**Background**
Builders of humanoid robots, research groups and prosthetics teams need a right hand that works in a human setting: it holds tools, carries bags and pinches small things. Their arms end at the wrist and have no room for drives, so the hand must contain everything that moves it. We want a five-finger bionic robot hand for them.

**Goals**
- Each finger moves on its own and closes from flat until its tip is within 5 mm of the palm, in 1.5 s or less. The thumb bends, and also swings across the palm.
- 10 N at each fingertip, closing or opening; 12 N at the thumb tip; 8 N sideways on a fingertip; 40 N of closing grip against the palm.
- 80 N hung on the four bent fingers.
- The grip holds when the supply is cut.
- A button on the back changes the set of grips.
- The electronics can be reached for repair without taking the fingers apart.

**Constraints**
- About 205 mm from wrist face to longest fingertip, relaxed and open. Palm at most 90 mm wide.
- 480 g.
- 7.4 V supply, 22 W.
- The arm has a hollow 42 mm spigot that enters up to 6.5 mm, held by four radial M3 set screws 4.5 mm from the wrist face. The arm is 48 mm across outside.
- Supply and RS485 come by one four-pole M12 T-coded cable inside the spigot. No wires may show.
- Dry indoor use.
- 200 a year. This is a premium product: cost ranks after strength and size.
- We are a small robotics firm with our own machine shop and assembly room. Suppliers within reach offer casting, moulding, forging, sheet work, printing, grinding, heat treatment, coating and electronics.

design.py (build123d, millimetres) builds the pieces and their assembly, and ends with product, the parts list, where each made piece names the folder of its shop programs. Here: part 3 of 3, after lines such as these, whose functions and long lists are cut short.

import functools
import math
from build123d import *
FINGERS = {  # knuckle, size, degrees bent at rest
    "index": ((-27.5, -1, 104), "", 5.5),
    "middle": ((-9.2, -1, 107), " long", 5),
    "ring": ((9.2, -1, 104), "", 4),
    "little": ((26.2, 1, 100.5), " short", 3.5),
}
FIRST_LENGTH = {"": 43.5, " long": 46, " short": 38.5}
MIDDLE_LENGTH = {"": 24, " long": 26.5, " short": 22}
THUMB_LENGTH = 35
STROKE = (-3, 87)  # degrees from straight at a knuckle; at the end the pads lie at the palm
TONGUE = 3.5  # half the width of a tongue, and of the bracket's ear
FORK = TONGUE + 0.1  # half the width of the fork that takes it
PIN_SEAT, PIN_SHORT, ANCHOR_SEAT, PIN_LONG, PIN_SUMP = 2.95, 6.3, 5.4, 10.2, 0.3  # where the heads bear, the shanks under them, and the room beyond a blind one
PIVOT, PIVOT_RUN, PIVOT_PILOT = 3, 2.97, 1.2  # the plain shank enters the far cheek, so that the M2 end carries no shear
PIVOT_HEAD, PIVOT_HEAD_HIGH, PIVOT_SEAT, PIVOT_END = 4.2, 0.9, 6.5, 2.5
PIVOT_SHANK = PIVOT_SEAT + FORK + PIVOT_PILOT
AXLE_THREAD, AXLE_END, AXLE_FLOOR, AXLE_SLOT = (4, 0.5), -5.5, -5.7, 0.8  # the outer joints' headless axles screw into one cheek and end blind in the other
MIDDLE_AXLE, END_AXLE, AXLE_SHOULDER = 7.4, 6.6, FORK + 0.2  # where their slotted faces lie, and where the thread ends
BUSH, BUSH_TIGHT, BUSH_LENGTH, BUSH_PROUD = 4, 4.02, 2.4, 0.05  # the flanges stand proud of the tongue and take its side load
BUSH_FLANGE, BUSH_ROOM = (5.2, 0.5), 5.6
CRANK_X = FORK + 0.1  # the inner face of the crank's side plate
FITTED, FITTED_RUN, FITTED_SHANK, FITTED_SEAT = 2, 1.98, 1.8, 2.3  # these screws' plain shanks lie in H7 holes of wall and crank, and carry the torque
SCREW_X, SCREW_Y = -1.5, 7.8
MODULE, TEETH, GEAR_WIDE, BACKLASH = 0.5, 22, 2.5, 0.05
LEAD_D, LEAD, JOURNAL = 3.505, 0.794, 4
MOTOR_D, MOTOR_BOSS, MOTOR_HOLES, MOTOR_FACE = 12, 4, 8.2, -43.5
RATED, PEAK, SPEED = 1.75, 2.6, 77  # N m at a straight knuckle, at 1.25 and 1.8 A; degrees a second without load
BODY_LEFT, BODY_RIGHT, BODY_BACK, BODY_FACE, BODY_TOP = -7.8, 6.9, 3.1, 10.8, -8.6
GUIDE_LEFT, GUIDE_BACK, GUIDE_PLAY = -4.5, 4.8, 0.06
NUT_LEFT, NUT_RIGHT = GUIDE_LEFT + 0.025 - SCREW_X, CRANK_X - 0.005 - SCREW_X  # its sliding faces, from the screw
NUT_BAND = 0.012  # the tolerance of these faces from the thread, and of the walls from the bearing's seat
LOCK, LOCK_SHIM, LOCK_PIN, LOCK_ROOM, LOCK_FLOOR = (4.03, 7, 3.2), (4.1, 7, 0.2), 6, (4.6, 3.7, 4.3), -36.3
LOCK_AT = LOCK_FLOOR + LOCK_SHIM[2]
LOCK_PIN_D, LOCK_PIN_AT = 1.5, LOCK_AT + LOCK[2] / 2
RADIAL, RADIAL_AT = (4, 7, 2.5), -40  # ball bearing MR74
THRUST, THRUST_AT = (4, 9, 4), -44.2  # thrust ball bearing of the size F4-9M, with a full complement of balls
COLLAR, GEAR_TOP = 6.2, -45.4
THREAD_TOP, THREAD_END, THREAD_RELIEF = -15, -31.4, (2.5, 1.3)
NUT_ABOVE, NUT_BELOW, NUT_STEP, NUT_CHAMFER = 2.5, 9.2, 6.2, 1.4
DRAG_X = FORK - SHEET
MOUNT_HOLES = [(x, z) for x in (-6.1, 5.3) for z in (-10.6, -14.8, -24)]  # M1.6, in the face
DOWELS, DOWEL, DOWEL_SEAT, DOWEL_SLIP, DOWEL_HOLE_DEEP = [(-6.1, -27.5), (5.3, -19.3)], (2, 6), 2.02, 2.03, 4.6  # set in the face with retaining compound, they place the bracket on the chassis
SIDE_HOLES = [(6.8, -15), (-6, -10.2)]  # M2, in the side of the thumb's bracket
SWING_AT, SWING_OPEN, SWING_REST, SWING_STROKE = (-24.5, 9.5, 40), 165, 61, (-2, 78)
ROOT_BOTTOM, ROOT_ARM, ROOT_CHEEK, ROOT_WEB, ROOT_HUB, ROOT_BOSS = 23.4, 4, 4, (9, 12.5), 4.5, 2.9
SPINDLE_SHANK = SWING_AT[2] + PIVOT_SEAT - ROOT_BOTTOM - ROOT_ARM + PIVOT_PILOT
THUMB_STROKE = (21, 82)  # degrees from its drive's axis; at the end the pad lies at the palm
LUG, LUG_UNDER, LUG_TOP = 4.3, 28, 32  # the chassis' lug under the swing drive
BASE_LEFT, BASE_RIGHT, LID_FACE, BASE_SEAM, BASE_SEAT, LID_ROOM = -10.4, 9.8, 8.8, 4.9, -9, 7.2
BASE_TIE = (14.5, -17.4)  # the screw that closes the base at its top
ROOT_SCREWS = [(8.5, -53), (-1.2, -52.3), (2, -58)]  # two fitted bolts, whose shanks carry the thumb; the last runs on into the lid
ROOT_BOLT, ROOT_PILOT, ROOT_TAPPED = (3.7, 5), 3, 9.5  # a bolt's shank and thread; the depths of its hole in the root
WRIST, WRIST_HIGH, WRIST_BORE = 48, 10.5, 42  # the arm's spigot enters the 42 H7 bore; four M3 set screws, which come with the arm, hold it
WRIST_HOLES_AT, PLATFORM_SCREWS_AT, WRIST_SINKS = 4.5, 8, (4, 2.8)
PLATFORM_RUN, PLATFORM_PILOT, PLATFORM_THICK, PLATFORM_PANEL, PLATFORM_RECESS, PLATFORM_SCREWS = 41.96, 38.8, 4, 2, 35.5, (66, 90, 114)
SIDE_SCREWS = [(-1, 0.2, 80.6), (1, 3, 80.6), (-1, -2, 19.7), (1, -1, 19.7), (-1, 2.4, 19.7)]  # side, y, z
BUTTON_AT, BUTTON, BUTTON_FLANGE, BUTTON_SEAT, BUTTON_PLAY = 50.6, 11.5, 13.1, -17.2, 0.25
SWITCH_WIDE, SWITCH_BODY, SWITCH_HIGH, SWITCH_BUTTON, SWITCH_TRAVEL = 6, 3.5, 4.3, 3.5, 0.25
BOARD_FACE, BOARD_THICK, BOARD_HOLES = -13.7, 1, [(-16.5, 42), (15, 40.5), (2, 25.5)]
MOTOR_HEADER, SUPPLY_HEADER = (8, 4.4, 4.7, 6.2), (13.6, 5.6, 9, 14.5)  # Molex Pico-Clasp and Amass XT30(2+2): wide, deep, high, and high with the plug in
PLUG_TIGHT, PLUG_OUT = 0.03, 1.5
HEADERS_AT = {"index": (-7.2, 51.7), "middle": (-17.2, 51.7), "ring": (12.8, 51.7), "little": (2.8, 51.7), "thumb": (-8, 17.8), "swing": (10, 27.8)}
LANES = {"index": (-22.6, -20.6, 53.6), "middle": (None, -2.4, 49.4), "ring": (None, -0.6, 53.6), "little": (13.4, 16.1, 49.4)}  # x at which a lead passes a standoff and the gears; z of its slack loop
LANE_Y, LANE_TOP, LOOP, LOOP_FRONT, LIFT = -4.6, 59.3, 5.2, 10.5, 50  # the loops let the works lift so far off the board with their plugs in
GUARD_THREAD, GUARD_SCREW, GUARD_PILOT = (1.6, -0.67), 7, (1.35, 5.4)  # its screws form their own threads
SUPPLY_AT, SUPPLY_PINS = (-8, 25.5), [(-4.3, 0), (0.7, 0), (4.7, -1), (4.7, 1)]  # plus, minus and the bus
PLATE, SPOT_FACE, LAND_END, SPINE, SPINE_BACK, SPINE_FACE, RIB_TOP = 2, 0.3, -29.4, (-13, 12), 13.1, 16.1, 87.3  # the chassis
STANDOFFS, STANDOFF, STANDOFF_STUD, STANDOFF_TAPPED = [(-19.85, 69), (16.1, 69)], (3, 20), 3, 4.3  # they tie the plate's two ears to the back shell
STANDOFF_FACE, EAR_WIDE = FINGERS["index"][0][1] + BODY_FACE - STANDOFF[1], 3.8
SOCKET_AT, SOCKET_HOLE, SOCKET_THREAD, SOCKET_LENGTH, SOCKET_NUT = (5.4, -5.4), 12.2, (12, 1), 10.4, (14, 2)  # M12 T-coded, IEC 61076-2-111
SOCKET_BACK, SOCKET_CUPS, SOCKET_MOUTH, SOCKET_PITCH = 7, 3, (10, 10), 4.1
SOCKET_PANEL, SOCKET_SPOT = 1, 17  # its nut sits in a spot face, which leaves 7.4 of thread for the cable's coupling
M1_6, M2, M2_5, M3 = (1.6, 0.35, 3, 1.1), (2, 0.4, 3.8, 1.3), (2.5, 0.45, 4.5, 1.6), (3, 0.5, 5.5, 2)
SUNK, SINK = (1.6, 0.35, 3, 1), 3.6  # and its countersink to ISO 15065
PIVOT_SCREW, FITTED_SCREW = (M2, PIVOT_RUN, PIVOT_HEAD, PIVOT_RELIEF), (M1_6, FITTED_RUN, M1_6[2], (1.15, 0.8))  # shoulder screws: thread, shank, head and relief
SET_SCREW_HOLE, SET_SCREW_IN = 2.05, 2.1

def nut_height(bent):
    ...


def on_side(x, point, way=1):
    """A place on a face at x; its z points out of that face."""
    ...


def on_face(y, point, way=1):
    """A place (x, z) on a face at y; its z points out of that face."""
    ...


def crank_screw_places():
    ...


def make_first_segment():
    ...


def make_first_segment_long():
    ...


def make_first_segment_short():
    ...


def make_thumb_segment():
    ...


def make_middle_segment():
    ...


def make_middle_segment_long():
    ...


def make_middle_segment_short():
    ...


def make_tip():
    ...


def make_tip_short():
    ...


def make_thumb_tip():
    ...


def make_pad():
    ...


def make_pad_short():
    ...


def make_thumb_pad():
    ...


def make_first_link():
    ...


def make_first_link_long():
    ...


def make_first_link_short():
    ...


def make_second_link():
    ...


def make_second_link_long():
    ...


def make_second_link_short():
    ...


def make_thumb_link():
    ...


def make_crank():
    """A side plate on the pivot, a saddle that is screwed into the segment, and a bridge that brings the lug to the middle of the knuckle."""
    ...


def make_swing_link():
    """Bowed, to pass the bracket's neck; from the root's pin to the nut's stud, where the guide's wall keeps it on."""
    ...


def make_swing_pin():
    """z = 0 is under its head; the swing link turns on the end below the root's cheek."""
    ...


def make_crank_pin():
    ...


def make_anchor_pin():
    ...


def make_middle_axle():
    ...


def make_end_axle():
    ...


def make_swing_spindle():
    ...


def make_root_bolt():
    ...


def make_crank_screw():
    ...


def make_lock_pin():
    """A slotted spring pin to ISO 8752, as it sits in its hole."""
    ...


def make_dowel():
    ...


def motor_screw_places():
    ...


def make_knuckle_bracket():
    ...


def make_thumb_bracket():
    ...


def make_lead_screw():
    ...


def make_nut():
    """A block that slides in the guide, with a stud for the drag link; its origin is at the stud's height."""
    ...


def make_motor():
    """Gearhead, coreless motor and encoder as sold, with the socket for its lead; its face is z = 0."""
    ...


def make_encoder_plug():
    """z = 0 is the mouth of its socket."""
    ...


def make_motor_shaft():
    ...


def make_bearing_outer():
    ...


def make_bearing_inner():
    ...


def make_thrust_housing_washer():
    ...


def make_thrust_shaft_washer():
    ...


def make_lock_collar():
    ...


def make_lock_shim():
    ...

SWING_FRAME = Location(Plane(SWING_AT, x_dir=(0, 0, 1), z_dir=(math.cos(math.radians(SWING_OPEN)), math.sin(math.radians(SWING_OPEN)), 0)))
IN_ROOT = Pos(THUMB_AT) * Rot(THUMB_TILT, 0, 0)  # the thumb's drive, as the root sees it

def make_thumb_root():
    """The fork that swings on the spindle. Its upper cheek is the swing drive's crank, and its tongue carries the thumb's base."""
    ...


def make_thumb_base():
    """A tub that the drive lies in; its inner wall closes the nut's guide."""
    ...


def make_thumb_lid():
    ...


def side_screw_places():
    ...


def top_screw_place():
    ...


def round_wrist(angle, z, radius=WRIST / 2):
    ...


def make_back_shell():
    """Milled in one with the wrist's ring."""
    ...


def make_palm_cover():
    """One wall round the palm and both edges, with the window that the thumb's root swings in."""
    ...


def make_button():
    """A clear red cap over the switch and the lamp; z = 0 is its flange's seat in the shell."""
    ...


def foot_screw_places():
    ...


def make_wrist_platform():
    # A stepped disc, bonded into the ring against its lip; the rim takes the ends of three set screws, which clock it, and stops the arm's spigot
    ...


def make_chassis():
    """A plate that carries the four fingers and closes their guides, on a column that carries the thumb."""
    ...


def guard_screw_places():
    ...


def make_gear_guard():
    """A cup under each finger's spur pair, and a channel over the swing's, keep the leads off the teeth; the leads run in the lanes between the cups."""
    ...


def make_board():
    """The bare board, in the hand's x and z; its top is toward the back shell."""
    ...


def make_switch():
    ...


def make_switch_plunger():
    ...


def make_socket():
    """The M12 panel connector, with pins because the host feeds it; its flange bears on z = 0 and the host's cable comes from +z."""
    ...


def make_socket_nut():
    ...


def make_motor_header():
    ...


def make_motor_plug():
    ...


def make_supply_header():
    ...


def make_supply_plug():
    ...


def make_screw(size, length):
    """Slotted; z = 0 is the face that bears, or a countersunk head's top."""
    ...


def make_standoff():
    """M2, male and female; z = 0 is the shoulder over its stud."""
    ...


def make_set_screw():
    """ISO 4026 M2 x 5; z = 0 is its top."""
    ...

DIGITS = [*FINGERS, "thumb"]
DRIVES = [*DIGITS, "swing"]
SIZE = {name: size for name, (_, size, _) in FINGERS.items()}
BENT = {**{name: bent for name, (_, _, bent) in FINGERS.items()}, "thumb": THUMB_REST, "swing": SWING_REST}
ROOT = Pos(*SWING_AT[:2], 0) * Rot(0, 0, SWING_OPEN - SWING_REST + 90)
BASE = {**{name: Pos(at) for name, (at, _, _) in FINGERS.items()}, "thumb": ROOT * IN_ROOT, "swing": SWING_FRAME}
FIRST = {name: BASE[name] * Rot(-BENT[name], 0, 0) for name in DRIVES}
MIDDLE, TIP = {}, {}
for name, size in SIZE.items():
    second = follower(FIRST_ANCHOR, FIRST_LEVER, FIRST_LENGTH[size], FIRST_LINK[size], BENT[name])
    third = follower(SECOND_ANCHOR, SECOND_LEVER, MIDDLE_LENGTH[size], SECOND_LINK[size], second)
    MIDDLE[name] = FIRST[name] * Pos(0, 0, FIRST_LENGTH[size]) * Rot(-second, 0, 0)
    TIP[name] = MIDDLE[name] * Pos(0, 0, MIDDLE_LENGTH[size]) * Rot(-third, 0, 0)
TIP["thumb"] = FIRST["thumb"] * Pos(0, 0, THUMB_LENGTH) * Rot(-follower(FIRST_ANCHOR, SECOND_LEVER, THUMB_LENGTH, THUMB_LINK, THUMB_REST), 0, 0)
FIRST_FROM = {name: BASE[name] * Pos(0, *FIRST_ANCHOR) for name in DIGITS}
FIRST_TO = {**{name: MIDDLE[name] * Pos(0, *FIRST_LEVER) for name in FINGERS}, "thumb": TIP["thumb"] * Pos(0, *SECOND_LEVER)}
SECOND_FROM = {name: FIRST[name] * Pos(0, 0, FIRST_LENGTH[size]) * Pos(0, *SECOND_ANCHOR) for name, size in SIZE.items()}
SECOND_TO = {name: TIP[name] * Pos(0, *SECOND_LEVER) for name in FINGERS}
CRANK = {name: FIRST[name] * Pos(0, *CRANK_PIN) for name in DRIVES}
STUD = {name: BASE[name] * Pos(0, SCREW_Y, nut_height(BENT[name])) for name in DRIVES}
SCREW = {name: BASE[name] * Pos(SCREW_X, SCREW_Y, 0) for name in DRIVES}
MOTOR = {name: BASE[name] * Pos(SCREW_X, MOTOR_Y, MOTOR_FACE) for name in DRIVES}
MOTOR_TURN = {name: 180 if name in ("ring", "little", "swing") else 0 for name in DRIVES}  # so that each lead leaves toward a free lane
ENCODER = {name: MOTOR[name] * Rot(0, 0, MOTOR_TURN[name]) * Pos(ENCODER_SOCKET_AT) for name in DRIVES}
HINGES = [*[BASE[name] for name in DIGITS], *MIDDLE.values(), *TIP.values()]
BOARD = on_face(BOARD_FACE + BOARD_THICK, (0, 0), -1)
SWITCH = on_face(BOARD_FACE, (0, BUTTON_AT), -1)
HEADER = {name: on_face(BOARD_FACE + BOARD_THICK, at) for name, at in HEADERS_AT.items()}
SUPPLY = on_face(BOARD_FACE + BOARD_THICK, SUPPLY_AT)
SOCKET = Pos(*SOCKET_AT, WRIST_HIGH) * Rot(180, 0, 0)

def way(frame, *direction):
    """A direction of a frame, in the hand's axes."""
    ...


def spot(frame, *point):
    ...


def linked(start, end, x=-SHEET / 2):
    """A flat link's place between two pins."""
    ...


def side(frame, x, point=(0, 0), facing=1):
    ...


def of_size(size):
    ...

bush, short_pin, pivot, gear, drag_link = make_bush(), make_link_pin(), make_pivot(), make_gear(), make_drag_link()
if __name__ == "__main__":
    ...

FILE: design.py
    bracket, motor, motor_shaft, lead_screw, nut = make_knuckle_bracket(), make_motor(), make_motor_shaft(), make_lead_screw(), make_nut()
    bearing_outer, bearing_inner, lock_collar, encoder_plug = make_bearing_outer(), make_bearing_inner(), make_lock_collar(), make_encoder_plug()
    thrust_housing, thrust_shaft, crank, dowel = make_thrust_housing_washer(), make_thrust_shaft_washer(), make_crank(), make_dowel()
    lock_shim, lock_pin, crank_screw, guard_screw = make_lock_shim(), make_lock_pin(), make_crank_screw(), make_screw(M1_6, GUARD_SCREW)
    crank_pin, middle_axle, end_axle = make_crank_pin(), make_middle_axle(), make_end_axle()
    first, middle, tip, pad = make_first_segment(), make_middle_segment(), make_tip(), make_pad()
    first_link, second_link, long_pin = make_first_link(), make_second_link(), make_anchor_pin()
    screw_3, screw_5, motor_screw, cover_screw = make_screw(M1_6, 3), make_screw(M1_6, 5), make_screw(SUNK, 4), make_screw(SUNK, 5)
    wrist_screw, foot_screw, motor_header, motor_plug = make_set_screw(), make_screw(M2_5, 6), make_motor_header(), make_motor_plug()
    base_screw, root_bolt, tie_screw, standoff, standoff_screw = make_screw(M2, 4), make_root_bolt(), make_screw(M2, 14), make_standoff(), make_screw(M2, 6)

    gear_low = GEAR_TOP - GEAR_WIDE
    assembly = Compound(children=[
        Location() * make_back_shell(),  # Back shell-1
        Location() * make_wrist_platform(),  # Wrist platform-1
        Location() * make_chassis(),  # Chassis-1
        Location() * make_palm_cover(),  # Palm cover-1
        Location() * make_gear_guard(),  # Gear guard-1
        *[on_face(STANDOFF_FACE, point) * standoff for point in STANDOFFS],  # Standoff
        BOARD * make_board(),  # Board-1
        SWITCH * make_switch(),  # Switch-1
        SWITCH * make_switch_plunger(),  # Switch plunger-1
        *[HEADER[name] * motor_header for name in DRIVES],  # Motor header
        *[HEADER[name] * motor_plug for name in DRIVES],  # Motor plug
        SUPPLY * make_supply_header(),  # Supply header-1
        SUPPLY * make_supply_plug(),  # Supply plug-1
        on_face(BUTTON_SEAT, (0, BUTTON_AT), -1) * make_button(),  # Button-1
        SOCKET * make_socket(),  # Socket-1
        SOCKET * make_socket_nut(),  # Socket nut-1
        *[BASE[name] * bracket for name in (*FINGERS, "swing")],  # Knuckle bracket
        BASE["thumb"] * make_thumb_bracket(),  # Thumb bracket-1
        *[MOTOR[name] * Rot(0, 0, MOTOR_TURN[name]) * motor for name in DRIVES],  # Gearmotor
        *[ENCODER[name] * encoder_plug for name in DRIVES],  # Encoder plug
        *[MOTOR[name] * Rot(0, 0, 180 / TEETH) * motor_shaft for name in DRIVES],  # Gearmotor shaft
        *[MOTOR[name] * Pos(0, 0, gear_low - MOTOR_FACE) * Rot(0, 0, 180 / TEETH) * gear for name in DRIVES],  # Motor gear
        *[SCREW[name] * Pos(0, 0, gear_low) * gear for name in DRIVES],  # Screw gear
        *[SCREW[name] * lead_screw for name in DRIVES],  # Lead screw
        *[SCREW[name] * Pos(0, 0, RADIAL_AT) * bearing_outer for name in DRIVES],  # Bearing outer ring
        *[SCREW[name] * Pos(0, 0, RADIAL_AT) * bearing_inner for name in DRIVES],  # Bearing inner ring
        *[SCREW[name] * Pos(0, 0, THRUST_AT) * thrust_housing for name in DRIVES],  # Thrust housing washer
        *[SCREW[name] * Pos(0, 0, THRUST_AT) * thrust_shaft for name in DRIVES],  # Thrust shaft washer
        *[SCREW[name] * Pos(0, 0, LOCK_AT) * lock_collar for name in DRIVES],  # Lock collar
        *[SCREW[name] * Pos(0, 0, LOCK_FLOOR) * lock_shim for name in DRIVES],  # Lock shim
        *[SCREW[name] * on_face(0, (0, LOCK_PIN_AT)) * lock_pin for name in DRIVES],  # Lock pin
        *[BASE[name] * on_face(BODY_FACE + PLATE, point) * dowel for name in (*FINGERS, "swing") for point in DOWELS],  # Dowel
        *[STUD[name] * Pos(SCREW_X, 0, 0) * nut for name in DRIVES],  # Drive nut
        *[linked(CRANK[name], STUD[name], 0) * drag_link for name in DIGITS],  # Drag link
        linked(CRANK["swing"], STUD["swing"], DRAG_X + 0.05) * make_swing_link(),  # Swing link-1
        side(CRANK["swing"], CRANK_X + ROOT_CHEEK) * make_swing_pin(),  # Swing pin-1
        *[FIRST[name] * crank for name in DIGITS],  # Crank
        *[side(CRANK[name], -PIN_SEAT, facing=-1) * crank_pin for name in DIGITS],  # Crank pin
        *[FIRST[name] * first for name in of_size("")],  # First segment
        FIRST["middle"] * make_first_segment_long(),  # First segment long-1
        FIRST["little"] * make_first_segment_short(),  # First segment short-1
        *[MIDDLE[name] * middle for name in of_size("")],  # Middle segment
        MIDDLE["middle"] * make_middle_segment_long(),  # Middle segment long-1
        MIDDLE["little"] * make_middle_segment_short(),  # Middle segment short-1
        *[TIP[name] * tip for name in DIGITS[:3]],  # Tip
        TIP["little"] * make_tip_short(),  # Tip short-1
        *[TIP[name] * pad for name in DIGITS[:3]],  # Pad
        TIP["little"] * make_pad_short(),  # Pad short-1
        *[linked(FIRST_FROM[name], FIRST_TO[name]) * first_link for name in of_size("")],  # First link
        linked(FIRST_FROM["middle"], FIRST_TO["middle"]) * make_first_link_long(),  # First link long-1
        linked(FIRST_FROM["little"], FIRST_TO["little"]) * make_first_link_short(),  # First link short-1
        *[linked(SECOND_FROM[name], SECOND_TO[name]) * second_link for name in of_size("")],  # Second link
        linked(SECOND_FROM["middle"], SECOND_TO["middle"]) * make_second_link_long(),  # Second link long-1
        linked(SECOND_FROM["little"], SECOND_TO["little"]) * make_second_link_short(),  # Second link short-1
        ROOT * make_thumb_root(),  # Thumb root-1
        BASE["thumb"] * make_thumb_base(),  # Thumb base-1
        BASE["thumb"] * make_thumb_lid(),  # Thumb lid-1
        FIRST["thumb"] * make_thumb_segment(),  # Thumb segment-1
        TIP["thumb"] * make_thumb_tip(),  # Thumb tip-1
        TIP["thumb"] * make_thumb_pad(),  # Thumb pad-1
        linked(FIRST_FROM["thumb"], FIRST_TO["thumb"]) * make_thumb_link(),  # Thumb link-1
        side(SWING_FRAME, PIVOT_SEAT) * make_swing_spindle(),  # Swing spindle-1
        *[side(BASE[name], PIVOT_SEAT) * pivot for name in DIGITS],  # Pivot
        *[side(place, 0) * middle_axle for place in (*MIDDLE.values(), TIP["thumb"])],  # Middle axle
        *[side(TIP[name], 0) * end_axle for name in FINGERS],  # End axle
        *[side(place, k * (TONGUE + BUSH_PROUD), facing=k) * bush for place in HINGES for k in (1, -1)],  # Bush
        side(SWING_FRAME, TONGUE + BUSH_PROUD) * bush,  # Bush-29
        side(SWING_FRAME, LUG_UNDER - BUSH_FLANGE[1] - SWING_AT[2], facing=-1) * bush,  # Bush-30
        *[side(place, PIN_SEAT) * short_pin for place in (*FIRST_FROM.values(), *FIRST_TO.values(), *SECOND_TO.values())],  # Link pin
        *[side(place, ANCHOR_SEAT) * long_pin for place in SECOND_FROM.values()],  # Anchor pin
        *[BASE[name] * place * motor_screw for name in DRIVES for place in motor_screw_places()],  # Motor screw
        *[FIRST[name] * place * crank_screw for name in DIGITS for place in crank_screw_places()],  # Crank screw
        *[BASE[name] * on_face(BODY_FACE + PLATE, point) * screw_5 for name in (*FINGERS, "swing") for point in MOUNT_HOLES],  # Bracket screw
        side(BASE["thumb"], BASE_SEAT, SIDE_HOLES[0], -1) * base_screw,  # Base screw-1
        side(BASE["thumb"], BASE_SEAT, SIDE_HOLES[1], -1) * make_screw(M2, 3),  # Lug screw-1
        *[side(BASE["thumb"], BASE_SEAT, point, -1) * root_bolt for point in ROOT_SCREWS[:-1]],  # Root bolt
        *[side(BASE["thumb"], BASE_SEAT, point, -1) * tie_screw for point in (BASE_TIE, ROOT_SCREWS[-1])],  # Lid screw
        *[on_face(BOARD_FACE + BOARD_THICK, point) * screw_3 for point in BOARD_HOLES],  # Board screw
        *[on_face(STANDOFF_FACE + STANDOFF[1] + PLATE + SPOT_FACE, point) * standoff_screw for point in STANDOFFS],  # Standoff screw
        *[place * foot_screw for place in foot_screw_places()],  # Foot screw
        *[place * guard_screw for place in guard_screw_places()],  # Guard screw
        *[round_wrist(angle, PLATFORM_SCREWS_AT, WRIST_BORE / 2 + 5 - SET_SCREW_IN) * wrist_screw for angle in PLATFORM_SCREWS],  # Wrist screw
        *[place * cover_screw for place in (*side_screw_places(), top_screw_place())],  # Cover screw
    ])

    # ---- The copies of each digit, by their part in it

    def copies(piece, index, each=1):
        return [f"{piece}-{each * index + k + 1}" for k in range(each)]

    def sized(piece, name):
        return f"{piece}{SIZE[name]}-{of_size(SIZE[name]).index(name) + 1}"

    ROLE = {}
    for k, name in enumerate(DRIVES):
        role = ROLE[name] = {piece: f"{piece}-{k + 1}" for piece in (
            "Knuckle bracket", "Gearmotor", "Gearmotor shaft", "Motor gear", "Screw gear", "Lead screw", "Bearing outer ring", "Bearing inner ring", "Thrust housing washer",
            "Thrust shaft washer", "Lock collar", "Lock shim", "Lock pin", "Drive nut", "Drag link", "Crank", "Crank pin", "Motor header", "Motor plug", "Encoder plug")}
        role.update(motor_screws=copies("Motor screw", k, 2), crank_screws=copies("Crank screw", k, 2), bracket_screws=copies("Bracket screw", min(k, 4), 6),
                    dowels=copies("Dowel", min(k, 4), 2), bushes=copies("Bush", k, 2), middle_bushes=copies("Bush", 5 + k, 2), tip_bushes=copies("Bush", 9 + k, 2),
                    pivot=f"Pivot-{k + 1}", middle_pivot=f"Middle axle-{k + 1}", tip_pivot=f"End axle-{k + 1}",
                    anchor_pin=f"Link pin-{k + 1}", lever_pin=f"Link pin-{k + 6}", tip_pin=f"Link pin-{k + 11}", long_pin=f"Anchor pin-{k + 1}")
        if name in FINGERS:
            role.update({piece: sized(piece, name) for piece in ("First segment", "Middle segment", "First link", "Second link")})
            role.update({piece: f"{piece} short-1" if name == "little" else f"{piece}-{k + 1}" for piece in ("Tip", "Pad")})
    ROLE["thumb"].update({"First segment": "Thumb segment-1", "First link": "Thumb link-1", "Tip": "Thumb tip-1", "Pad": "Thumb pad-1", "tip_pin": ROLE["thumb"]["lever_pin"], "dowels": [],
                          "Knuckle bracket": "Thumb bracket-1", "tip_pivot": ROLE["thumb"]["middle_pivot"]})
    ROLE["swing"].update({"Knuckle bracket": "Knuckle bracket-5", "Drag link": "Swing link-1", "bushes": ["Bush-29"]})

    def cast(name, *roles):
        return [copy for role in roles for copy in (ROLE[name][role] if isinstance(ROLE[name][role], list) else [ROLE[name][role]])]

    # ---- Bodies, joints and couples

    def hinge(name, on, moves, frame, axis=(-1, 0, 0), **more):
        return {"name": name, "type": "hinge", "on": on, "moves": moves, "at": spot(frame), "axis": way(frame, *axis), **more}

    def loop(a, b, frame):
        return {"between": [a, b], "at": spot(frame), "axis": way(frame, -1, 0, 0)}

    bodies = {"palm": ["Back shell-1"], "button": ["Button-1"], "plunger": ["Switch plunger-1"]}
    joints, loops, couples, drives = [], [], [], []
    joins = [["Bush-30", "Chassis-1", "press"], ["Swing pin-1", "Thumb root-1", "press"], ["Switch-1", "Board-1", "solder"], ["Supply header-1", "Board-1", "solder"], ["Supply plug-1", "Supply header-1", "press"]]
    joins += [["Swing spindle-1", "Thumb root-1", "glue"], ["Wrist platform-1", "Back shell-1", "glue"]]
    RANGE = {**{name: STROKE for name in FINGERS}, "thumb": THUMB_STROKE, "swing": SWING_STROKE}
    for name in ("swing", *DIGITS):
        role, frame = ROLE[name], "thumb base" if name == "thumb" else "palm"
        moved = "thumb base" if name == "swing" else f"{name} first"
        travel = [angle - BENT[name] for angle in RANGE[name]]
        bodies[f"{name} rotor"] = cast(name, "Gearmotor shaft", "Motor gear")
        bodies[f"{name} screw"] = cast(name, "Lead screw", "Screw gear", "Bearing inner ring", "Thrust shaft washer", "Lock collar", "Lock pin")
        bodies[f"{name} nut"] = cast(name, "Drive nut")
        bodies[f"{name} drag link"] = cast(name, "Drag link")
        joints += [hinge(name, frame, moved, BASE[name], range=travel),
                   hinge(f"{name} drag link", moved, f"{name} drag link", CRANK[name]),
                   {"name": f"{name} nut", "type": "slide", "on": frame, "moves": f"{name} nut", "at": spot(STUD[name], SCREW_X, 0, 0), "axis": way(BASE[name], 0, 0, -1),
                    "range": [round(nut_height(BENT[name]) - nut_height(angle), 2) for angle in RANGE[name]]},
                   hinge(f"{name} screw", frame, f"{name} screw", SCREW[name] * Pos(0, 0, RADIAL_AT), (0, 0, 1)),
                   hinge(f"{name} rotor", frame, f"{name} rotor", MOTOR[name], (0, 0, 1))]
        loops.append(loop(f"{name} drag link", f"{name} nut", STUD[name]))
        couples += [{"follows": f"{name} screw", "drive": f"{name} nut", "ratio": 360 / LEAD, "between": cast(name, "Lead screw", "Drive nut")},
                    {"follows": f"{name} rotor", "drive": f"{name} screw", "ratio": -1, "between": cast(name, "Motor gear", "Screw gear")}]
        drives.append({"joint": name, "by": cast(name, "Gearmotor", "Gearmotor shaft"), "rated": RATED, "peak": PEAK, "speed": SPEED, "brake": False})
        joins += [[copy, role["Knuckle bracket"], how] for pieces, how in (("bushes", "press"), ("dowels", "glue")) for copy in role[pieces]]
        joins += [[*cast(name, *pair), how] for *pair, how in (("Motor gear", "Gearmotor shaft", "glue"), ("Screw gear", "Lead screw", "glue"), ("Lock pin", "Lead screw", "press"),
                                                               ("Lock pin", "Lock collar", "press"), ("Motor plug", "Motor header", "press"), ("Encoder plug", "Gearmotor", "press"))]
        joins.append([role["Motor header"], "Board-1", "solder"])
        if name == "swing":
            bodies[moved] = ["Thumb root-1", "Swing spindle-1", "Swing pin-1", "Thumb base-1", "Thumb lid-1", "Base screw-1", "Lug screw-1", *copies("Root bolt", 0, 2), *copies("Lid screw", 0, 2),
                             *cast("thumb", "Knuckle bracket", "Gearmotor", "Encoder plug", "Bearing outer ring", "Thrust housing washer", "Lock shim", "motor_screws", "bushes", "anchor_pin")]
            continue
        bodies[moved] = cast(name, "First segment", "Crank", "crank_screws", "pivot")
        bodies[f"{name} drag link"] += cast(name, "Crank pin")
        bodies[f"{name} tip"] = cast(name, "Tip", "Pad", "tip_bushes", "tip_pin")
        fork = role["First segment" if name == "thumb" else "Middle segment"]
        bodies[f"{name} first link"] = cast(name, "First link")
        joints.append(hinge(f"{name} first link", frame, f"{name} first link", FIRST_FROM[name]))
        joins += [[role["pivot"], role["First segment"], "glue"], [role["tip_pivot"], fork, "glue"], [role["Crank pin"], role["Drag link"], "press"]]
        joins += [[role["anchor_pin"], role["Knuckle bracket"], "press"], [role["Pad"], role["Tip"], "glue"], *[[copy, role["Tip"], "press"] for copy in cast(name, "tip_bushes", "tip_pin")]]
        if name == "thumb":
            bodies[moved] += cast(name, "tip_pivot")
            joints.append(hinge("thumb end", moved, "thumb tip", TIP[name]))
            loops.append(loop("thumb first link", "thumb tip", FIRST_TO[name]))
            continue
        bodies[moved] += cast(name, "middle_pivot", "long_pin")
        bodies[f"{name} middle"] = cast(name, "Middle segment", "middle_bushes", "lever_pin", "tip_pivot")
        bodies[f"{name} second link"] = cast(name, "Second link")
        joints += [hinge(f"{name} middle", moved, f"{name} middle", MIDDLE[name]), hinge(f"{name} end", f"{name} middle", f"{name} tip", TIP[name]),
                   hinge(f"{name} second link", moved, f"{name} second link", SECOND_FROM[name])]
        loops += [loop(f"{name} first link", f"{name} middle", FIRST_TO[name]), loop(f"{name} second link", f"{name} tip", SECOND_TO[name])]
        joins += [[role["middle_pivot"], role["First segment"], "glue"], [role["long_pin"], role["First segment"], "press"],
                  *[[copy, role["Middle segment"], "press"] for copy in cast(name, "middle_bushes", "lever_pin")]]
    joints += [{"name": "button", "type": "slide", "on": "palm", "moves": "button", "at": [0, BUTTON_SEAT, BUTTON_AT], "axis": [0, 1, 0], "range": [0, BUTTON_PLAY + SWITCH_TRAVEL]},
               {"name": "plunger", "type": "slide", "on": "palm", "moves": "plunger", "at": spot(SWITCH, 0, 0, SWITCH_HIGH), "axis": [0, 1, 0], "range": [0, SWITCH_TRAVEL]}]

    # ---- Order of assembly

    PLUS_X, MINUS_X, PALM, BACK, ABOVE, BELOW = (1, 0, 0), (-1, 0, 0), (0, 1, 0), (0, -1, 0), (0, 0, 1), (0, 0, -1)

    def put(names, direction, travel, frame=Location()):
        return {"put": names, "from": way(frame, *direction), "travel": travel}

    def start(copy):
        return {"put": [copy]}

    def bushed(name, piece, bushes):
        return [start(ROLE[name][piece]), *[put([bush], direction, 12, BASE[name]) for bush, direction in zip(ROLE[name][bushes], (PLUS_X, MINUS_X))]]

    def drive_steps(name):
        def step(direction, travel, *roles):
            return put(cast(name, *roles), direction, travel, BASE[name])

        if name == "swing":
            slider = [start(ROLE[name]["Drive nut"]), step(PLUS_X, 8, "Drag link")]
        else:
            slider = [start(ROLE[name]["Crank"]), step(PALM, 10, "Drag link"), step(MINUS_X, 10, "Crank pin"), step(MINUS_X, 12, "Drive nut")]
        steps = [*bushed(name, "Knuckle bracket", "bushes"), step(BACK, 20, "Gearmotor", "Gearmotor shaft"), step(BELOW, 12, "motor_screws"),
                 step(PALM, 12, "Lock shim"), step(PALM, 12, "Lock collar"),
                 step(BELOW, 16, "Bearing outer ring", "Bearing inner ring"), step(BELOW, 12, "Thrust housing washer", "Thrust shaft washer"),
                 {"group": f"{name} slider", "steps": slider}, put([f"@{name} slider"], PALM, 22, BASE[name]),
                 step(BELOW, 38, "Lead screw"), step(PALM, 10, "Lock pin"), step(BELOW, 8, "Screw gear"), step(BELOW, 8, "Motor gear")]
        return steps if name == "thumb" else [*steps, step(PALM, 8, "dowels"), step(BELOW, 35, "Encoder plug")]

    def digit_steps(name):
        def step(direction, travel, *roles, frame=BASE[name]):
            return put(cast(name, *roles), direction, travel, frame)

        tip_steps = [*bushed(name, "Tip", "tip_bushes"), step(PALM, 15, "Pad", frame=TIP[name])]
        tip_on = [put([f"@{name} tip"], ABOVE, 18, TIP[name]), step(PLUS_X, 18, "tip_pivot"), step(PLUS_X, 14, "tip_pin")]
        steps = [{"group": f"{name} tip", "steps": tip_steps}]
        if name in FINGERS:
            steps.append({"group": f"{name} end", "steps": [
                *bushed(name, "Middle segment", "middle_bushes"), step(MINUS_X, 40, "Second link", frame=linked(SECOND_FROM[name], SECOND_TO[name])), *tip_on]})
        along = linked(FIRST_FROM[name], FIRST_TO[name])
        digit = [*drive_steps(name), step(PLUS_X, 20, "First link", frame=along), step(PLUS_X, 14, "anchor_pin"),
                 step(PLUS_X, 65, "First segment", frame=along), step(PLUS_X, 18, "pivot"), step(ABOVE, 8, "crank_screws", frame=FIRST[name] * crank_screw_places()[0])]
        if name in FINGERS:
            digit += [put([f"@{name} end"], ABOVE, 20, MIDDLE[name]), step(PLUS_X, 18, "middle_pivot"), step(PLUS_X, 14, "lever_pin"), step(PLUS_X, 16, "long_pin")]
        else:
            digit += [*tip_on, put(["Thumb base-1"], MINUS_X, 22, BASE[name]), put(["Base screw-1", "Lug screw-1"], MINUS_X, 10, BASE[name])]
        if name == "index":
            digit.append(put(["Gear guard-1"], BELOW, 10))
        return [*steps, {"group": name, "steps": digit}]

    # For service the thumb and the cover come off; five screws then free the works, which lift out on their leads' slack and bare the board.
    works = [start("Chassis-1"), put(["Bush-30"], BELOW, 22), put(["@swing"], BACK, 30, SWING_FRAME), put(cast("swing", "bracket_screws"), PALM, 12, SWING_FRAME),
             put(["Thumb root-1"], BACK, 25, ROOT), put(["Swing spindle-1"], ABOVE, 25), put(["Swing pin-1"], ABOVE, 12)]
    for name in reversed(FINGERS):  # the index finger comes last, and brings the guard
        works += [put([f"@{name}"], BACK, 40), put(cast(name, "bracket_screws"), PALM, 14)]
    works.append(put(copies("Guard screw", 0, 2), PALM, 14))
    board = [start("Board-1"), put(["Switch-1", "Switch plunger-1"], BACK, 8), put([*copies("Motor header", 0, 6), "Supply header-1"], PALM, 10)]
    platform = [start("Wrist platform-1"), put(["Socket-1"], ABOVE, 14), put(["Socket nut-1"], BELOW, 12)]
    order = [*[step for name in DIGITS for step in digit_steps(name)], {"group": "swing", "steps": drive_steps("swing")}, {"group": "works", "steps": works},
             {"group": "board", "steps": board}, {"group": "platform", "steps": platform},
             start("Back shell-1"), put(copies("Standoff", 0, 2), PALM, 45), put(["Button-1"], PALM, 45), put(["@board"], PALM, 45), put(copies("Board screw", 0, 3), PALM, 45),
             put(["@platform"], BELOW, 25), *[put([f"Wrist screw-{k + 1}"], PLUS_X, 10, Rot(0, 0, angle)) for k, angle in enumerate(PLATFORM_SCREWS)], put(["Supply plug-1"], PALM, 45),
             # The leads are plugged into the open board while the works stand on the fixture before it; the thumb's lead waits in the root's fork until the thumb is on.
             put(copies("Motor plug", 0, 6), PALM, 45), put(["@works"], PALM, LIFT), put(copies("Foot screw", 0, 3), BELOW, 20), put(copies("Standoff screw", 0, 2), PALM, 15),
             {"put": ["Palm cover-1"], "path": [[0, 6, 0], [-2, 8, 0], [-8, 5, 0], [-8, 40, 0]]},  # its thumb side springs 4 mm open to pass the root
             *[put([f"Cover screw-{k + 1}"], (side, 0, 0), 10) for k, (side, _, _) in enumerate(SIDE_SCREWS)], put([f"Cover screw-{len(SIDE_SCREWS) + 1}"], PALM, 10),
             put(["@thumb"], MINUS_X, 30, ROOT), put(copies("Root bolt", 0, 2), MINUS_X, 12, ROOT),
             {"put": cast("thumb", "Encoder plug"), "path": [way(BASE["thumb"], 0, 0, -4), way(BASE["thumb"], 10, 0, 0)]},
             put(["Thumb lid-1"], PLUS_X, 12, ROOT), put(copies("Lid screw", 0, 2), MINUS_X, 22, ROOT)]

    # ---- Pieces

    def made(material, finish, folder=None, threads=None):
        return {"folder": folder, "material": material, "finish": finish, **({"threads": threads} if threads else {})}

    def thread(size, frame, low, high, male=False):
        return {"male": male, "d": size[0], "pitch": size[1], "from": spot(frame, 0, 0, high), "to": spot(frame, 0, 0, low)}

    def screw(size, length, finish="stainless steel"):
        kind = "countersunk screw ISO 2009" if size is SUNK else "cheese head screw ISO 1207"
        return {"bought": f"slotted {kind} M{size[0]}x{length} A2", "material": "stainless steel 304", "finish": finish, "threads": [thread(size, Location(), -length, -SUNK[3] if size is SUNK else 0, True)]}

    def axle_thread(length):
        return thread(AXLE_THREAD, on_side(0, (0, length)), FORK, END_AXLE)

    def pivot_threads(length):
        return [thread(M2, on_side(PIVOT_SEAT - PIVOT_SHANK, (0, 0)), -PIVOT_END, 0), axle_thread(length)]

    def pivot_end(shank, end=PIVOT_END, size=PIVOT_SCREW):
        return [thread(size[0], Pos(0, 0, -shank), -end, -size[3][1], True)]

    def unit(name, material, finish, grams, **more):
        return {"bought": name, "material": material, "finish": finish, "grams": grams, **more}

    SOFT, HARD, BRIGHT, BLACK = "aluminium 6061-T6", "aluminium 7075-T6", "aluminium", "black anodised"
    CHROME_STEEL, ALLOY_STEEL = "stainless steel 420", "alloy steel 42CrMo4"
    HARD_STRIP = "stainless spring steel 301"  # rolled full hard, with a yield of 965 MPa
    GEARMOTOR = ("coreless DC gear motor 12 x 33 with encoder, 7.4 V, 35000 rpm, 2.4 mN m at 1.25 A continuous, "
                 "planetary gearhead 49:1 on ball bearings, rated 0.11 N m continuous, 0.15 N m peak, 35 N radial")
    THRUST_BEARING = "thrust ball bearing 4 x 9 x 4, grooved, full complement, 1.27 kN static"
    TACT, ROUND = "tactile switch 6 x 6 x 4.3, surface mount, 3.6 N", "circular power connector M12 T, male, 4 pins, panel, rear mount, 63 V, 12 A"
    pieces = {
        "Back shell": made(SOFT, BRIGHT), "Wrist platform": made(SOFT, BRIGHT), "Chassis": made(HARD, BLACK), "Board": made("FR4", "green plastic"),
        "Palm cover": {**made("PA12", "black rubber"), "flexible": True}, "Button": made("acrylic", "#8c1418 plastic"), "Gear guard": made("PA12", "black plastic"),
        "Knuckle bracket": made(HARD, BLACK), "Thumb bracket": made(HARD, BLACK),
        "Motor gear": made(ALLOY_STEEL, "blackened steel", "gear"), "Screw gear": made(ALLOY_STEEL, "blackened steel", "gear"),
        "Lead screw": made(ALLOY_STEEL, "blackened steel", threads=[thread((LEAD_D, LEAD), Location(), THREAD_END, THREAD_TOP, True)]),
        "Drive nut": made("phosphor bronze", "bronze", threads=[thread((LEAD_D, LEAD), Location(), -NUT_BELOW, NUT_ABOVE)]), "Bush": made("phosphor bronze", "bronze"),
        "Lock collar": made("phosphor bronze", "bronze"),
        "Drag link": made(ALLOY_STEEL, "blackened steel"), "Swing link": made(HARD_STRIP, "stainless steel"),
        "Crank": made(ALLOY_STEEL, "blackened steel", threads=[thread(M1_6, place, -FITTED_SHANK - PIVOT_END, -FITTED_SEAT) for place in crank_screw_places()]),
        "Swing pin": made(ALLOY_STEEL, "blackened steel"),
        "Pivot": made("stainless steel 303", "stainless steel", threads=pivot_end(PIVOT_SHANK)), "Root bolt": made("stainless steel 303", "stainless steel", threads=pivot_end(*ROOT_BOLT)),
        **{piece: made("stainless steel 303", "stainless steel", threads=[thread(AXLE_THREAD, Location(), AXLE_SHOULDER, face, True)])
           for piece, face in (("Middle axle", MIDDLE_AXLE), ("End axle", END_AXLE))},
        "Swing spindle": made("stainless steel 303", "stainless steel", threads=pivot_end(SPINDLE_SHANK)),
        "Crank screw": made("stainless steel 303", "stainless steel", threads=pivot_end(FITTED_SHANK, size=FITTED_SCREW)),
        **{f"First segment{size}": made(SOFT, BRIGHT, threads=pivot_threads(length)) for size, length in FIRST_LENGTH.items()},
        **{f"Middle segment{size}": made(SOFT, BLACK, threads=[axle_thread(length)]) for size, length in MIDDLE_LENGTH.items()},
        **{f"{link} link{size}": made(HARD_STRIP, "stainless steel") for link in ("First", "Second") for size in FIRST_LENGTH},
        **{piece: made(SOFT, BLACK) for piece in ("Tip", "Tip short", "Thumb tip")},
        **{piece: made("rubber NBR", "black rubber") for piece in ("Pad", "Pad short", "Thumb pad")},
        "Thumb root": made(HARD, BLACK, threads=[thread(M2, Pos(0, 0, ROOT_BOTTOM), 0, ROOT_ARM - PIVOT_PILOT),
                                                 *[thread(M2, IN_ROOT * on_side(BODY_LEFT, point, -1), -ROOT_TAPPED, -ROOT_PILOT) for point in ROOT_SCREWS[:-1]]]),
        "Thumb base": made(SOFT, BRIGHT), "Thumb lid": made(SOFT, BRIGHT), "Thumb link": made(HARD_STRIP, "stainless steel"),
        "Thumb segment": made(SOFT, BLACK, threads=pivot_threads(THUMB_LENGTH)),
        "Gearmotor": unit(GEARMOTOR, "steel", "steel", 16, threads=[thread(M1_6, Pos(k * MOTOR_HOLES / 2, 0, 0), 0, 3.2) for k in (-1, 1)]),
        "Gearmotor shaft": unit(GEARMOTOR, "steel", "steel", 0.6),
        "Bearing outer ring": unit("ball bearing MR74ZZ 4 x 7 x 2.5", "steel", "steel", 0.2), "Bearing inner ring": unit("ball bearing MR74ZZ 4 x 7 x 2.5", "steel", "steel", 0.1),
        "Thrust housing washer": unit(THRUST_BEARING, "steel", "steel", 0.4), "Thrust shaft washer": unit(THRUST_BEARING, "steel", "steel", 0.6),
        "Lock shim": {"bought": "hardened shim washer 4 x 7 x 0.2, from a set in steps of 0.02", "material": "spring steel", "finish": "steel"},
        "Dowel": {"bought": "hardened dowel pin 2 m6 x 6 ISO 8734", "material": "hardened steel, 60 HRC", "finish": "ground steel"},
        "Lock pin": {"bought": f"slotted spring pin ISO 8752 {LOCK_PIN_D} x {LOCK_PIN}", "material": "spring steel", "finish": "blackened steel"},
        "Standoff": unit("hexagon standoff M2 x 20, male-female, 3 across flats", "brass", "brass", 1.3,
                         threads=[thread(M2, Location(), -STANDOFF_STUD, 0, True), thread(M2, Pos(0, 0, STANDOFF[1]), -STANDOFF_STUD - 2, 0)]),
        **{piece: made(CHROME_STEEL, "stainless steel") for piece in ("Link pin", "Anchor pin", "Crank pin")},
        "Encoder plug": unit("Molex Pico-Lock 503764 plug, 6 pins, 2 A", "pa66", "black plastic", 0.05),
        "Switch": unit(TACT, "pa6", "black plastic", 0.25), "Switch plunger": unit(TACT, "pom", "grey plastic", 0.025),
        "Socket": unit(ROUND, "brass, nickel plated", "nickel", 8.5, threads=[thread(SOCKET_THREAD, Location(), 0, SOCKET_LENGTH, True)]),
        "Socket nut": unit(ROUND, "brass, nickel plated", "nickel", 1.2, threads=[thread(SOCKET_THREAD, Location(), SOCKET_PANEL, SOCKET_PANEL + SOCKET_NUT[1])]),
        "Motor header": unit("Molex Pico-Clasp 501331 header, 6 pins, 2 A", "pa66", "white plastic", 0.15), "Motor plug": unit("Molex Pico-Clasp 501330 plug, 6 pins, 2 A", "pa66", "white plastic", 0.1),
        "Supply header": unit("Amass XT30(2+2) header, 4 pins, 15 A", "pa66", "black plastic", 1.2), "Supply plug": unit("Amass XT30(2+2) plug, 4 pins, 15 A", "pa66", "black plastic", 1.4),

        "Guard screw": {**screw(M1_6, GUARD_SCREW), "bought": f"thread-forming screw for plastics 1.6 x {GUARD_SCREW}, A2", "threads": [thread(GUARD_THREAD, Location(), -GUARD_SCREW, 0, True)]},
        "Motor screw": screw(SUNK, 4), "Bracket screw": screw(M1_6, 5), "Board screw": screw(M1_6, 3), "Foot screw": screw(M2_5, 6),
        "Base screw": screw(M2, 4), "Lug screw": screw(M2, 3), "Standoff screw": screw(M2, 6), "Lid screw": screw(M2, 14), "Wrist screw": {"bought": "ISO4026 M2x5"}, "Cover screw": screw(SUNK, 5, "blackened steel"),
    }
    for piece, entry in pieces.items():
        if "folder" in entry:
            entry["folder"] = entry["folder"] or piece.lower().replace(" ", "_")

    def held_width(left, right, y, z):
        return {"features": [{"at": [x, y, z], "place": NUT_BAND} for x in (left, right)]}

    tolerances = {**dict.fromkeys(("Knuckle bracket", "Thumb bracket"), held_width(GUIDE_LEFT, CRANK_X, SCREW_Y, (BODY_TOP + LOCK_FLOOR) / 2)),
                  "Drive nut": held_width(NUT_LEFT, NUT_RIGHT, 0, -(NUT_STEP + NUT_BELOW) / 2)}

    # ---- Cables

    def cable(diameter, finish, *points):
        return {"d": diameter, "finish": finish, "through": [list(point) for point in points]}

    def via(body, frame, point, direction):
        return body, spot(frame, *point), way(frame, *direction)

    def lead_exit(name):
        return via("thumb base" if name == "thumb" else "palm", ENCODER[name], (0, 0, -PLUG_OUT), BELOW)

    def into_plug(name):
        return via("palm", HEADER[name], (0, 0, MOTOR_HEADER[3]), BELOW)

    def in_palm(point, direction):
        return via("palm", Location(), point, direction)

    # Each lead has a plug at both ends. Those of the works lie in a loop of slack under the gear guard, so that the works lift off the board with their plugs in.
    leads = []
    for name, (upper, lane, z) in LANES.items():
        x = HEADERS_AT[name][0]
        turn = math.copysign(1, x - lane)
        past = [in_palm((upper, 0, STANDOFFS[0][1] + 1), BELOW)] if upper else []
        leads.append([lead_exit(name), *past, in_palm((lane, LANE_Y, LANE_TOP), BELOW), in_palm((lane, LANE_Y, z + LOOP), BELOW), in_palm((lane, LANE_Y + LOOP, z), PALM),
                      in_palm((lane, LOOP_FRONT - LOOP, z), PALM), in_palm((lane + turn * LOOP, LOOP_FRONT, z), (turn, 0, 0)),
                      in_palm((x - turn * LOOP, LOOP_FRONT, z), (turn, 0, 0)), in_palm((x, LOOP_FRONT - LOOP, z), BACK), into_plug(name)])
    leads.append([lead_exit("swing"), in_palm((12.3, -3, 29.9), PLUS_X), in_palm((17.5, -3, 24.7), BELOW), in_palm((17.5, -3, 18), BELOW), in_palm((16.2, 2.1, 12.7), (-0.25, 1, 0)),
                  in_palm((14.9, 7.2, 18), ABOVE), in_palm((13.7, 7.2, 22.5), (-0.4, 0, 1)), in_palm((10.8, 1.5, 27.8), (-0.2, -1, 0)), into_plug("swing")])
    # The thumb's passes close behind the spindle, where the swing draws only 4 mm of it from the bow in the palm.
    leads.append([lead_exit("thumb"), via("thumb base", BASE["thumb"], (6.2, 3, -44.5), (0, 0.2, -1)), via("thumb base", BASE["thumb"], (6, 6, -52.2), (0, 0.55, -0.85)),
                  via("thumb base", ROOT, (5.9, -9, 35.3), PALM), via("thumb base", ROOT, (3.4, -0.5, 34.3), (-0.35, 1, 0)),
                  via("palm", SWING_FRAME, (-6.7, -6.9, -6.3), (-0.3, -0.7, -0.6)), in_palm((-18, -3, 25), (0.1, 0.3, -1)), in_palm((-13.5, 3, 19.5), (1, 0.3, -0.3)),
                  in_palm((-8, -1.5, 17.8), BACK), into_plug("thumb")])
    cables = [cable(1.6, "black rubber", *points) for points in leads]
    wires = [(1.6, "red", 1, 1, 25.5), (1.6, "black", 1, -1, 27.7), (1, "yellow", -1, 1, 24), (1, "green", -1, -1, 25.9)]  # 18 and 26 AWG; the socket's cup, and the height of the bow
    for (diameter, colour, right, front, level), pin in zip(wires, SUPPLY_PINS):
        x, z, top = SUPPLY_AT[0] + pin[0], SUPPLY_AT[1] + pin[1], BOARD_FACE + BOARD_THICK + SUPPLY_HEADER[3]
        cup = (SOCKET_AT[0] + right * SOCKET_PITCH / 2, SOCKET_AT[1] + front * SOCKET_PITCH / 2, WRIST_HIGH + SOCKET_BACK + SOCKET_CUPS)
        cables.append(cable(diameter, f"{colour} plastic", in_palm(cup, ABOVE), in_palm((cup[0], top, level), PALM),
                            in_palm(((cup[0] + x) / 2, top + min((cup[0] - x) / 2, 8.3), level), MINUS_X), in_palm((x, top, z), BACK)))

    def pose(swing, thumb, *fingers):
        """Degrees from straight, as the joints' values."""
        return {name: angle - BENT[name] for name, angle in zip(("swing", "thumb", *FINGERS), (swing, thumb, *fingers))}

    product = {
        "name": "Five-finger bionic hand",
        "yearly": 200,
        "pieces": pieces,
        "tolerances": tolerances,
        "bodies": bodies,
        "joins": joins,
        "joints": joints,
        "loops": loops,
        "couples": couples,
        "followers": [{"joint": "plunger", "between": ["Switch plunger-1", "Button-1"], "toward": -1}],
        "drives": drives,
        "tools": [{"on": ROLE[name]["Pad"], "at": spot(TIP[name], 0, 6, 20), "payload_kg": 1.2 if name == "thumb" else 1} for name in DIGITS],
        # Rails: 7.4 V, up to 10 A, from the host by pins 1 and 2 of the M12 connector (12 A), 18 AWG wires and the board's plug (15 A), through a 10 A fuse and a
        # reverse-polarity switch; 3.3 V, 0.1 A from the board's regulator. A usual grip takes 3 A, six motors running at their rated current 7.6 A, and six stalled at the limit 4.6 A.
        # Each motor has a bridge of four MOSFETs (12 A, 0.13 ohm with its shunt), a gate driver and a 12 uH choke. The controller holds its mean current to 1.8 A at 100 kHz, with 0.35 A
        # of ripple each way at most, and shuts all drivers at 2.4 A. Each encoder has two inputs and 3.3 V, by the motor's six-core lead with 2 A plugs. The encoders count from a run
        # at low current to the open end, where the nut's lug meets the end of its slot. RS485 comes by pins 3 and 4. The button and its lamp sit on the board.
        # The lead screws lock themselves, so there are no brakes. The host's stop button cuts the 7.4 V; the controller then runs on from its own capacitors for 37 ms at least,
        # and needs 30 to brake the motors and store their counts, so that the grip holds and is taken up again without homing.
        "cables": cables,
        "order": order,
        "show": [{"move": pose(15, 25, 0, 0, 0, 0), "seconds": 1.2}, {"move": pose(15, 45, 85, 85, 85, 85), "seconds": 1.4}, {"move": pose(15, 25, 20, 20, 85, 85), "seconds": 1.2},
                 {"move": pose(72, 60, 32, 28, 24, 20), "seconds": 1.3}, {"move": {name: 0 for name in DRIVES}, "seconds": 0.9}],
        "stands": False,
        "mounted": ["Back shell-1"],
        "part_of": "robot arm",
        "carries": [{"on": [ROLE[name]["First segment"] for name in FINGERS], "newtons": 80, "way": [0, 0, 1]}],
        "spec": {"size": [None, None, 205], "grams": 480, "volts": 7.4, "watts": 22,
                 "loads": [*[{"on": ROLE[name]["Tip"], "newtons": 12 if name == "thumb" else 10, "way": way(TIP[name], *BACK), "at": spot(TIP[name], 0, 1, 20)} for name in DIGITS],
                           {"on": "Tip-1", "newtons": 8, "way": [1, 0, 0], "at": spot(TIP["index"], -6, 0, 15)},
                           {"on": "Tip-2", "newtons": 10, "way": way(TIP["middle"], *PALM), "at": spot(TIP["middle"], 0, -5.4, 20)},
                           {"on": "Palm cover-1", "newtons": 40, "way": list(BACK), "at": [0, 22, 62]}]},
    }
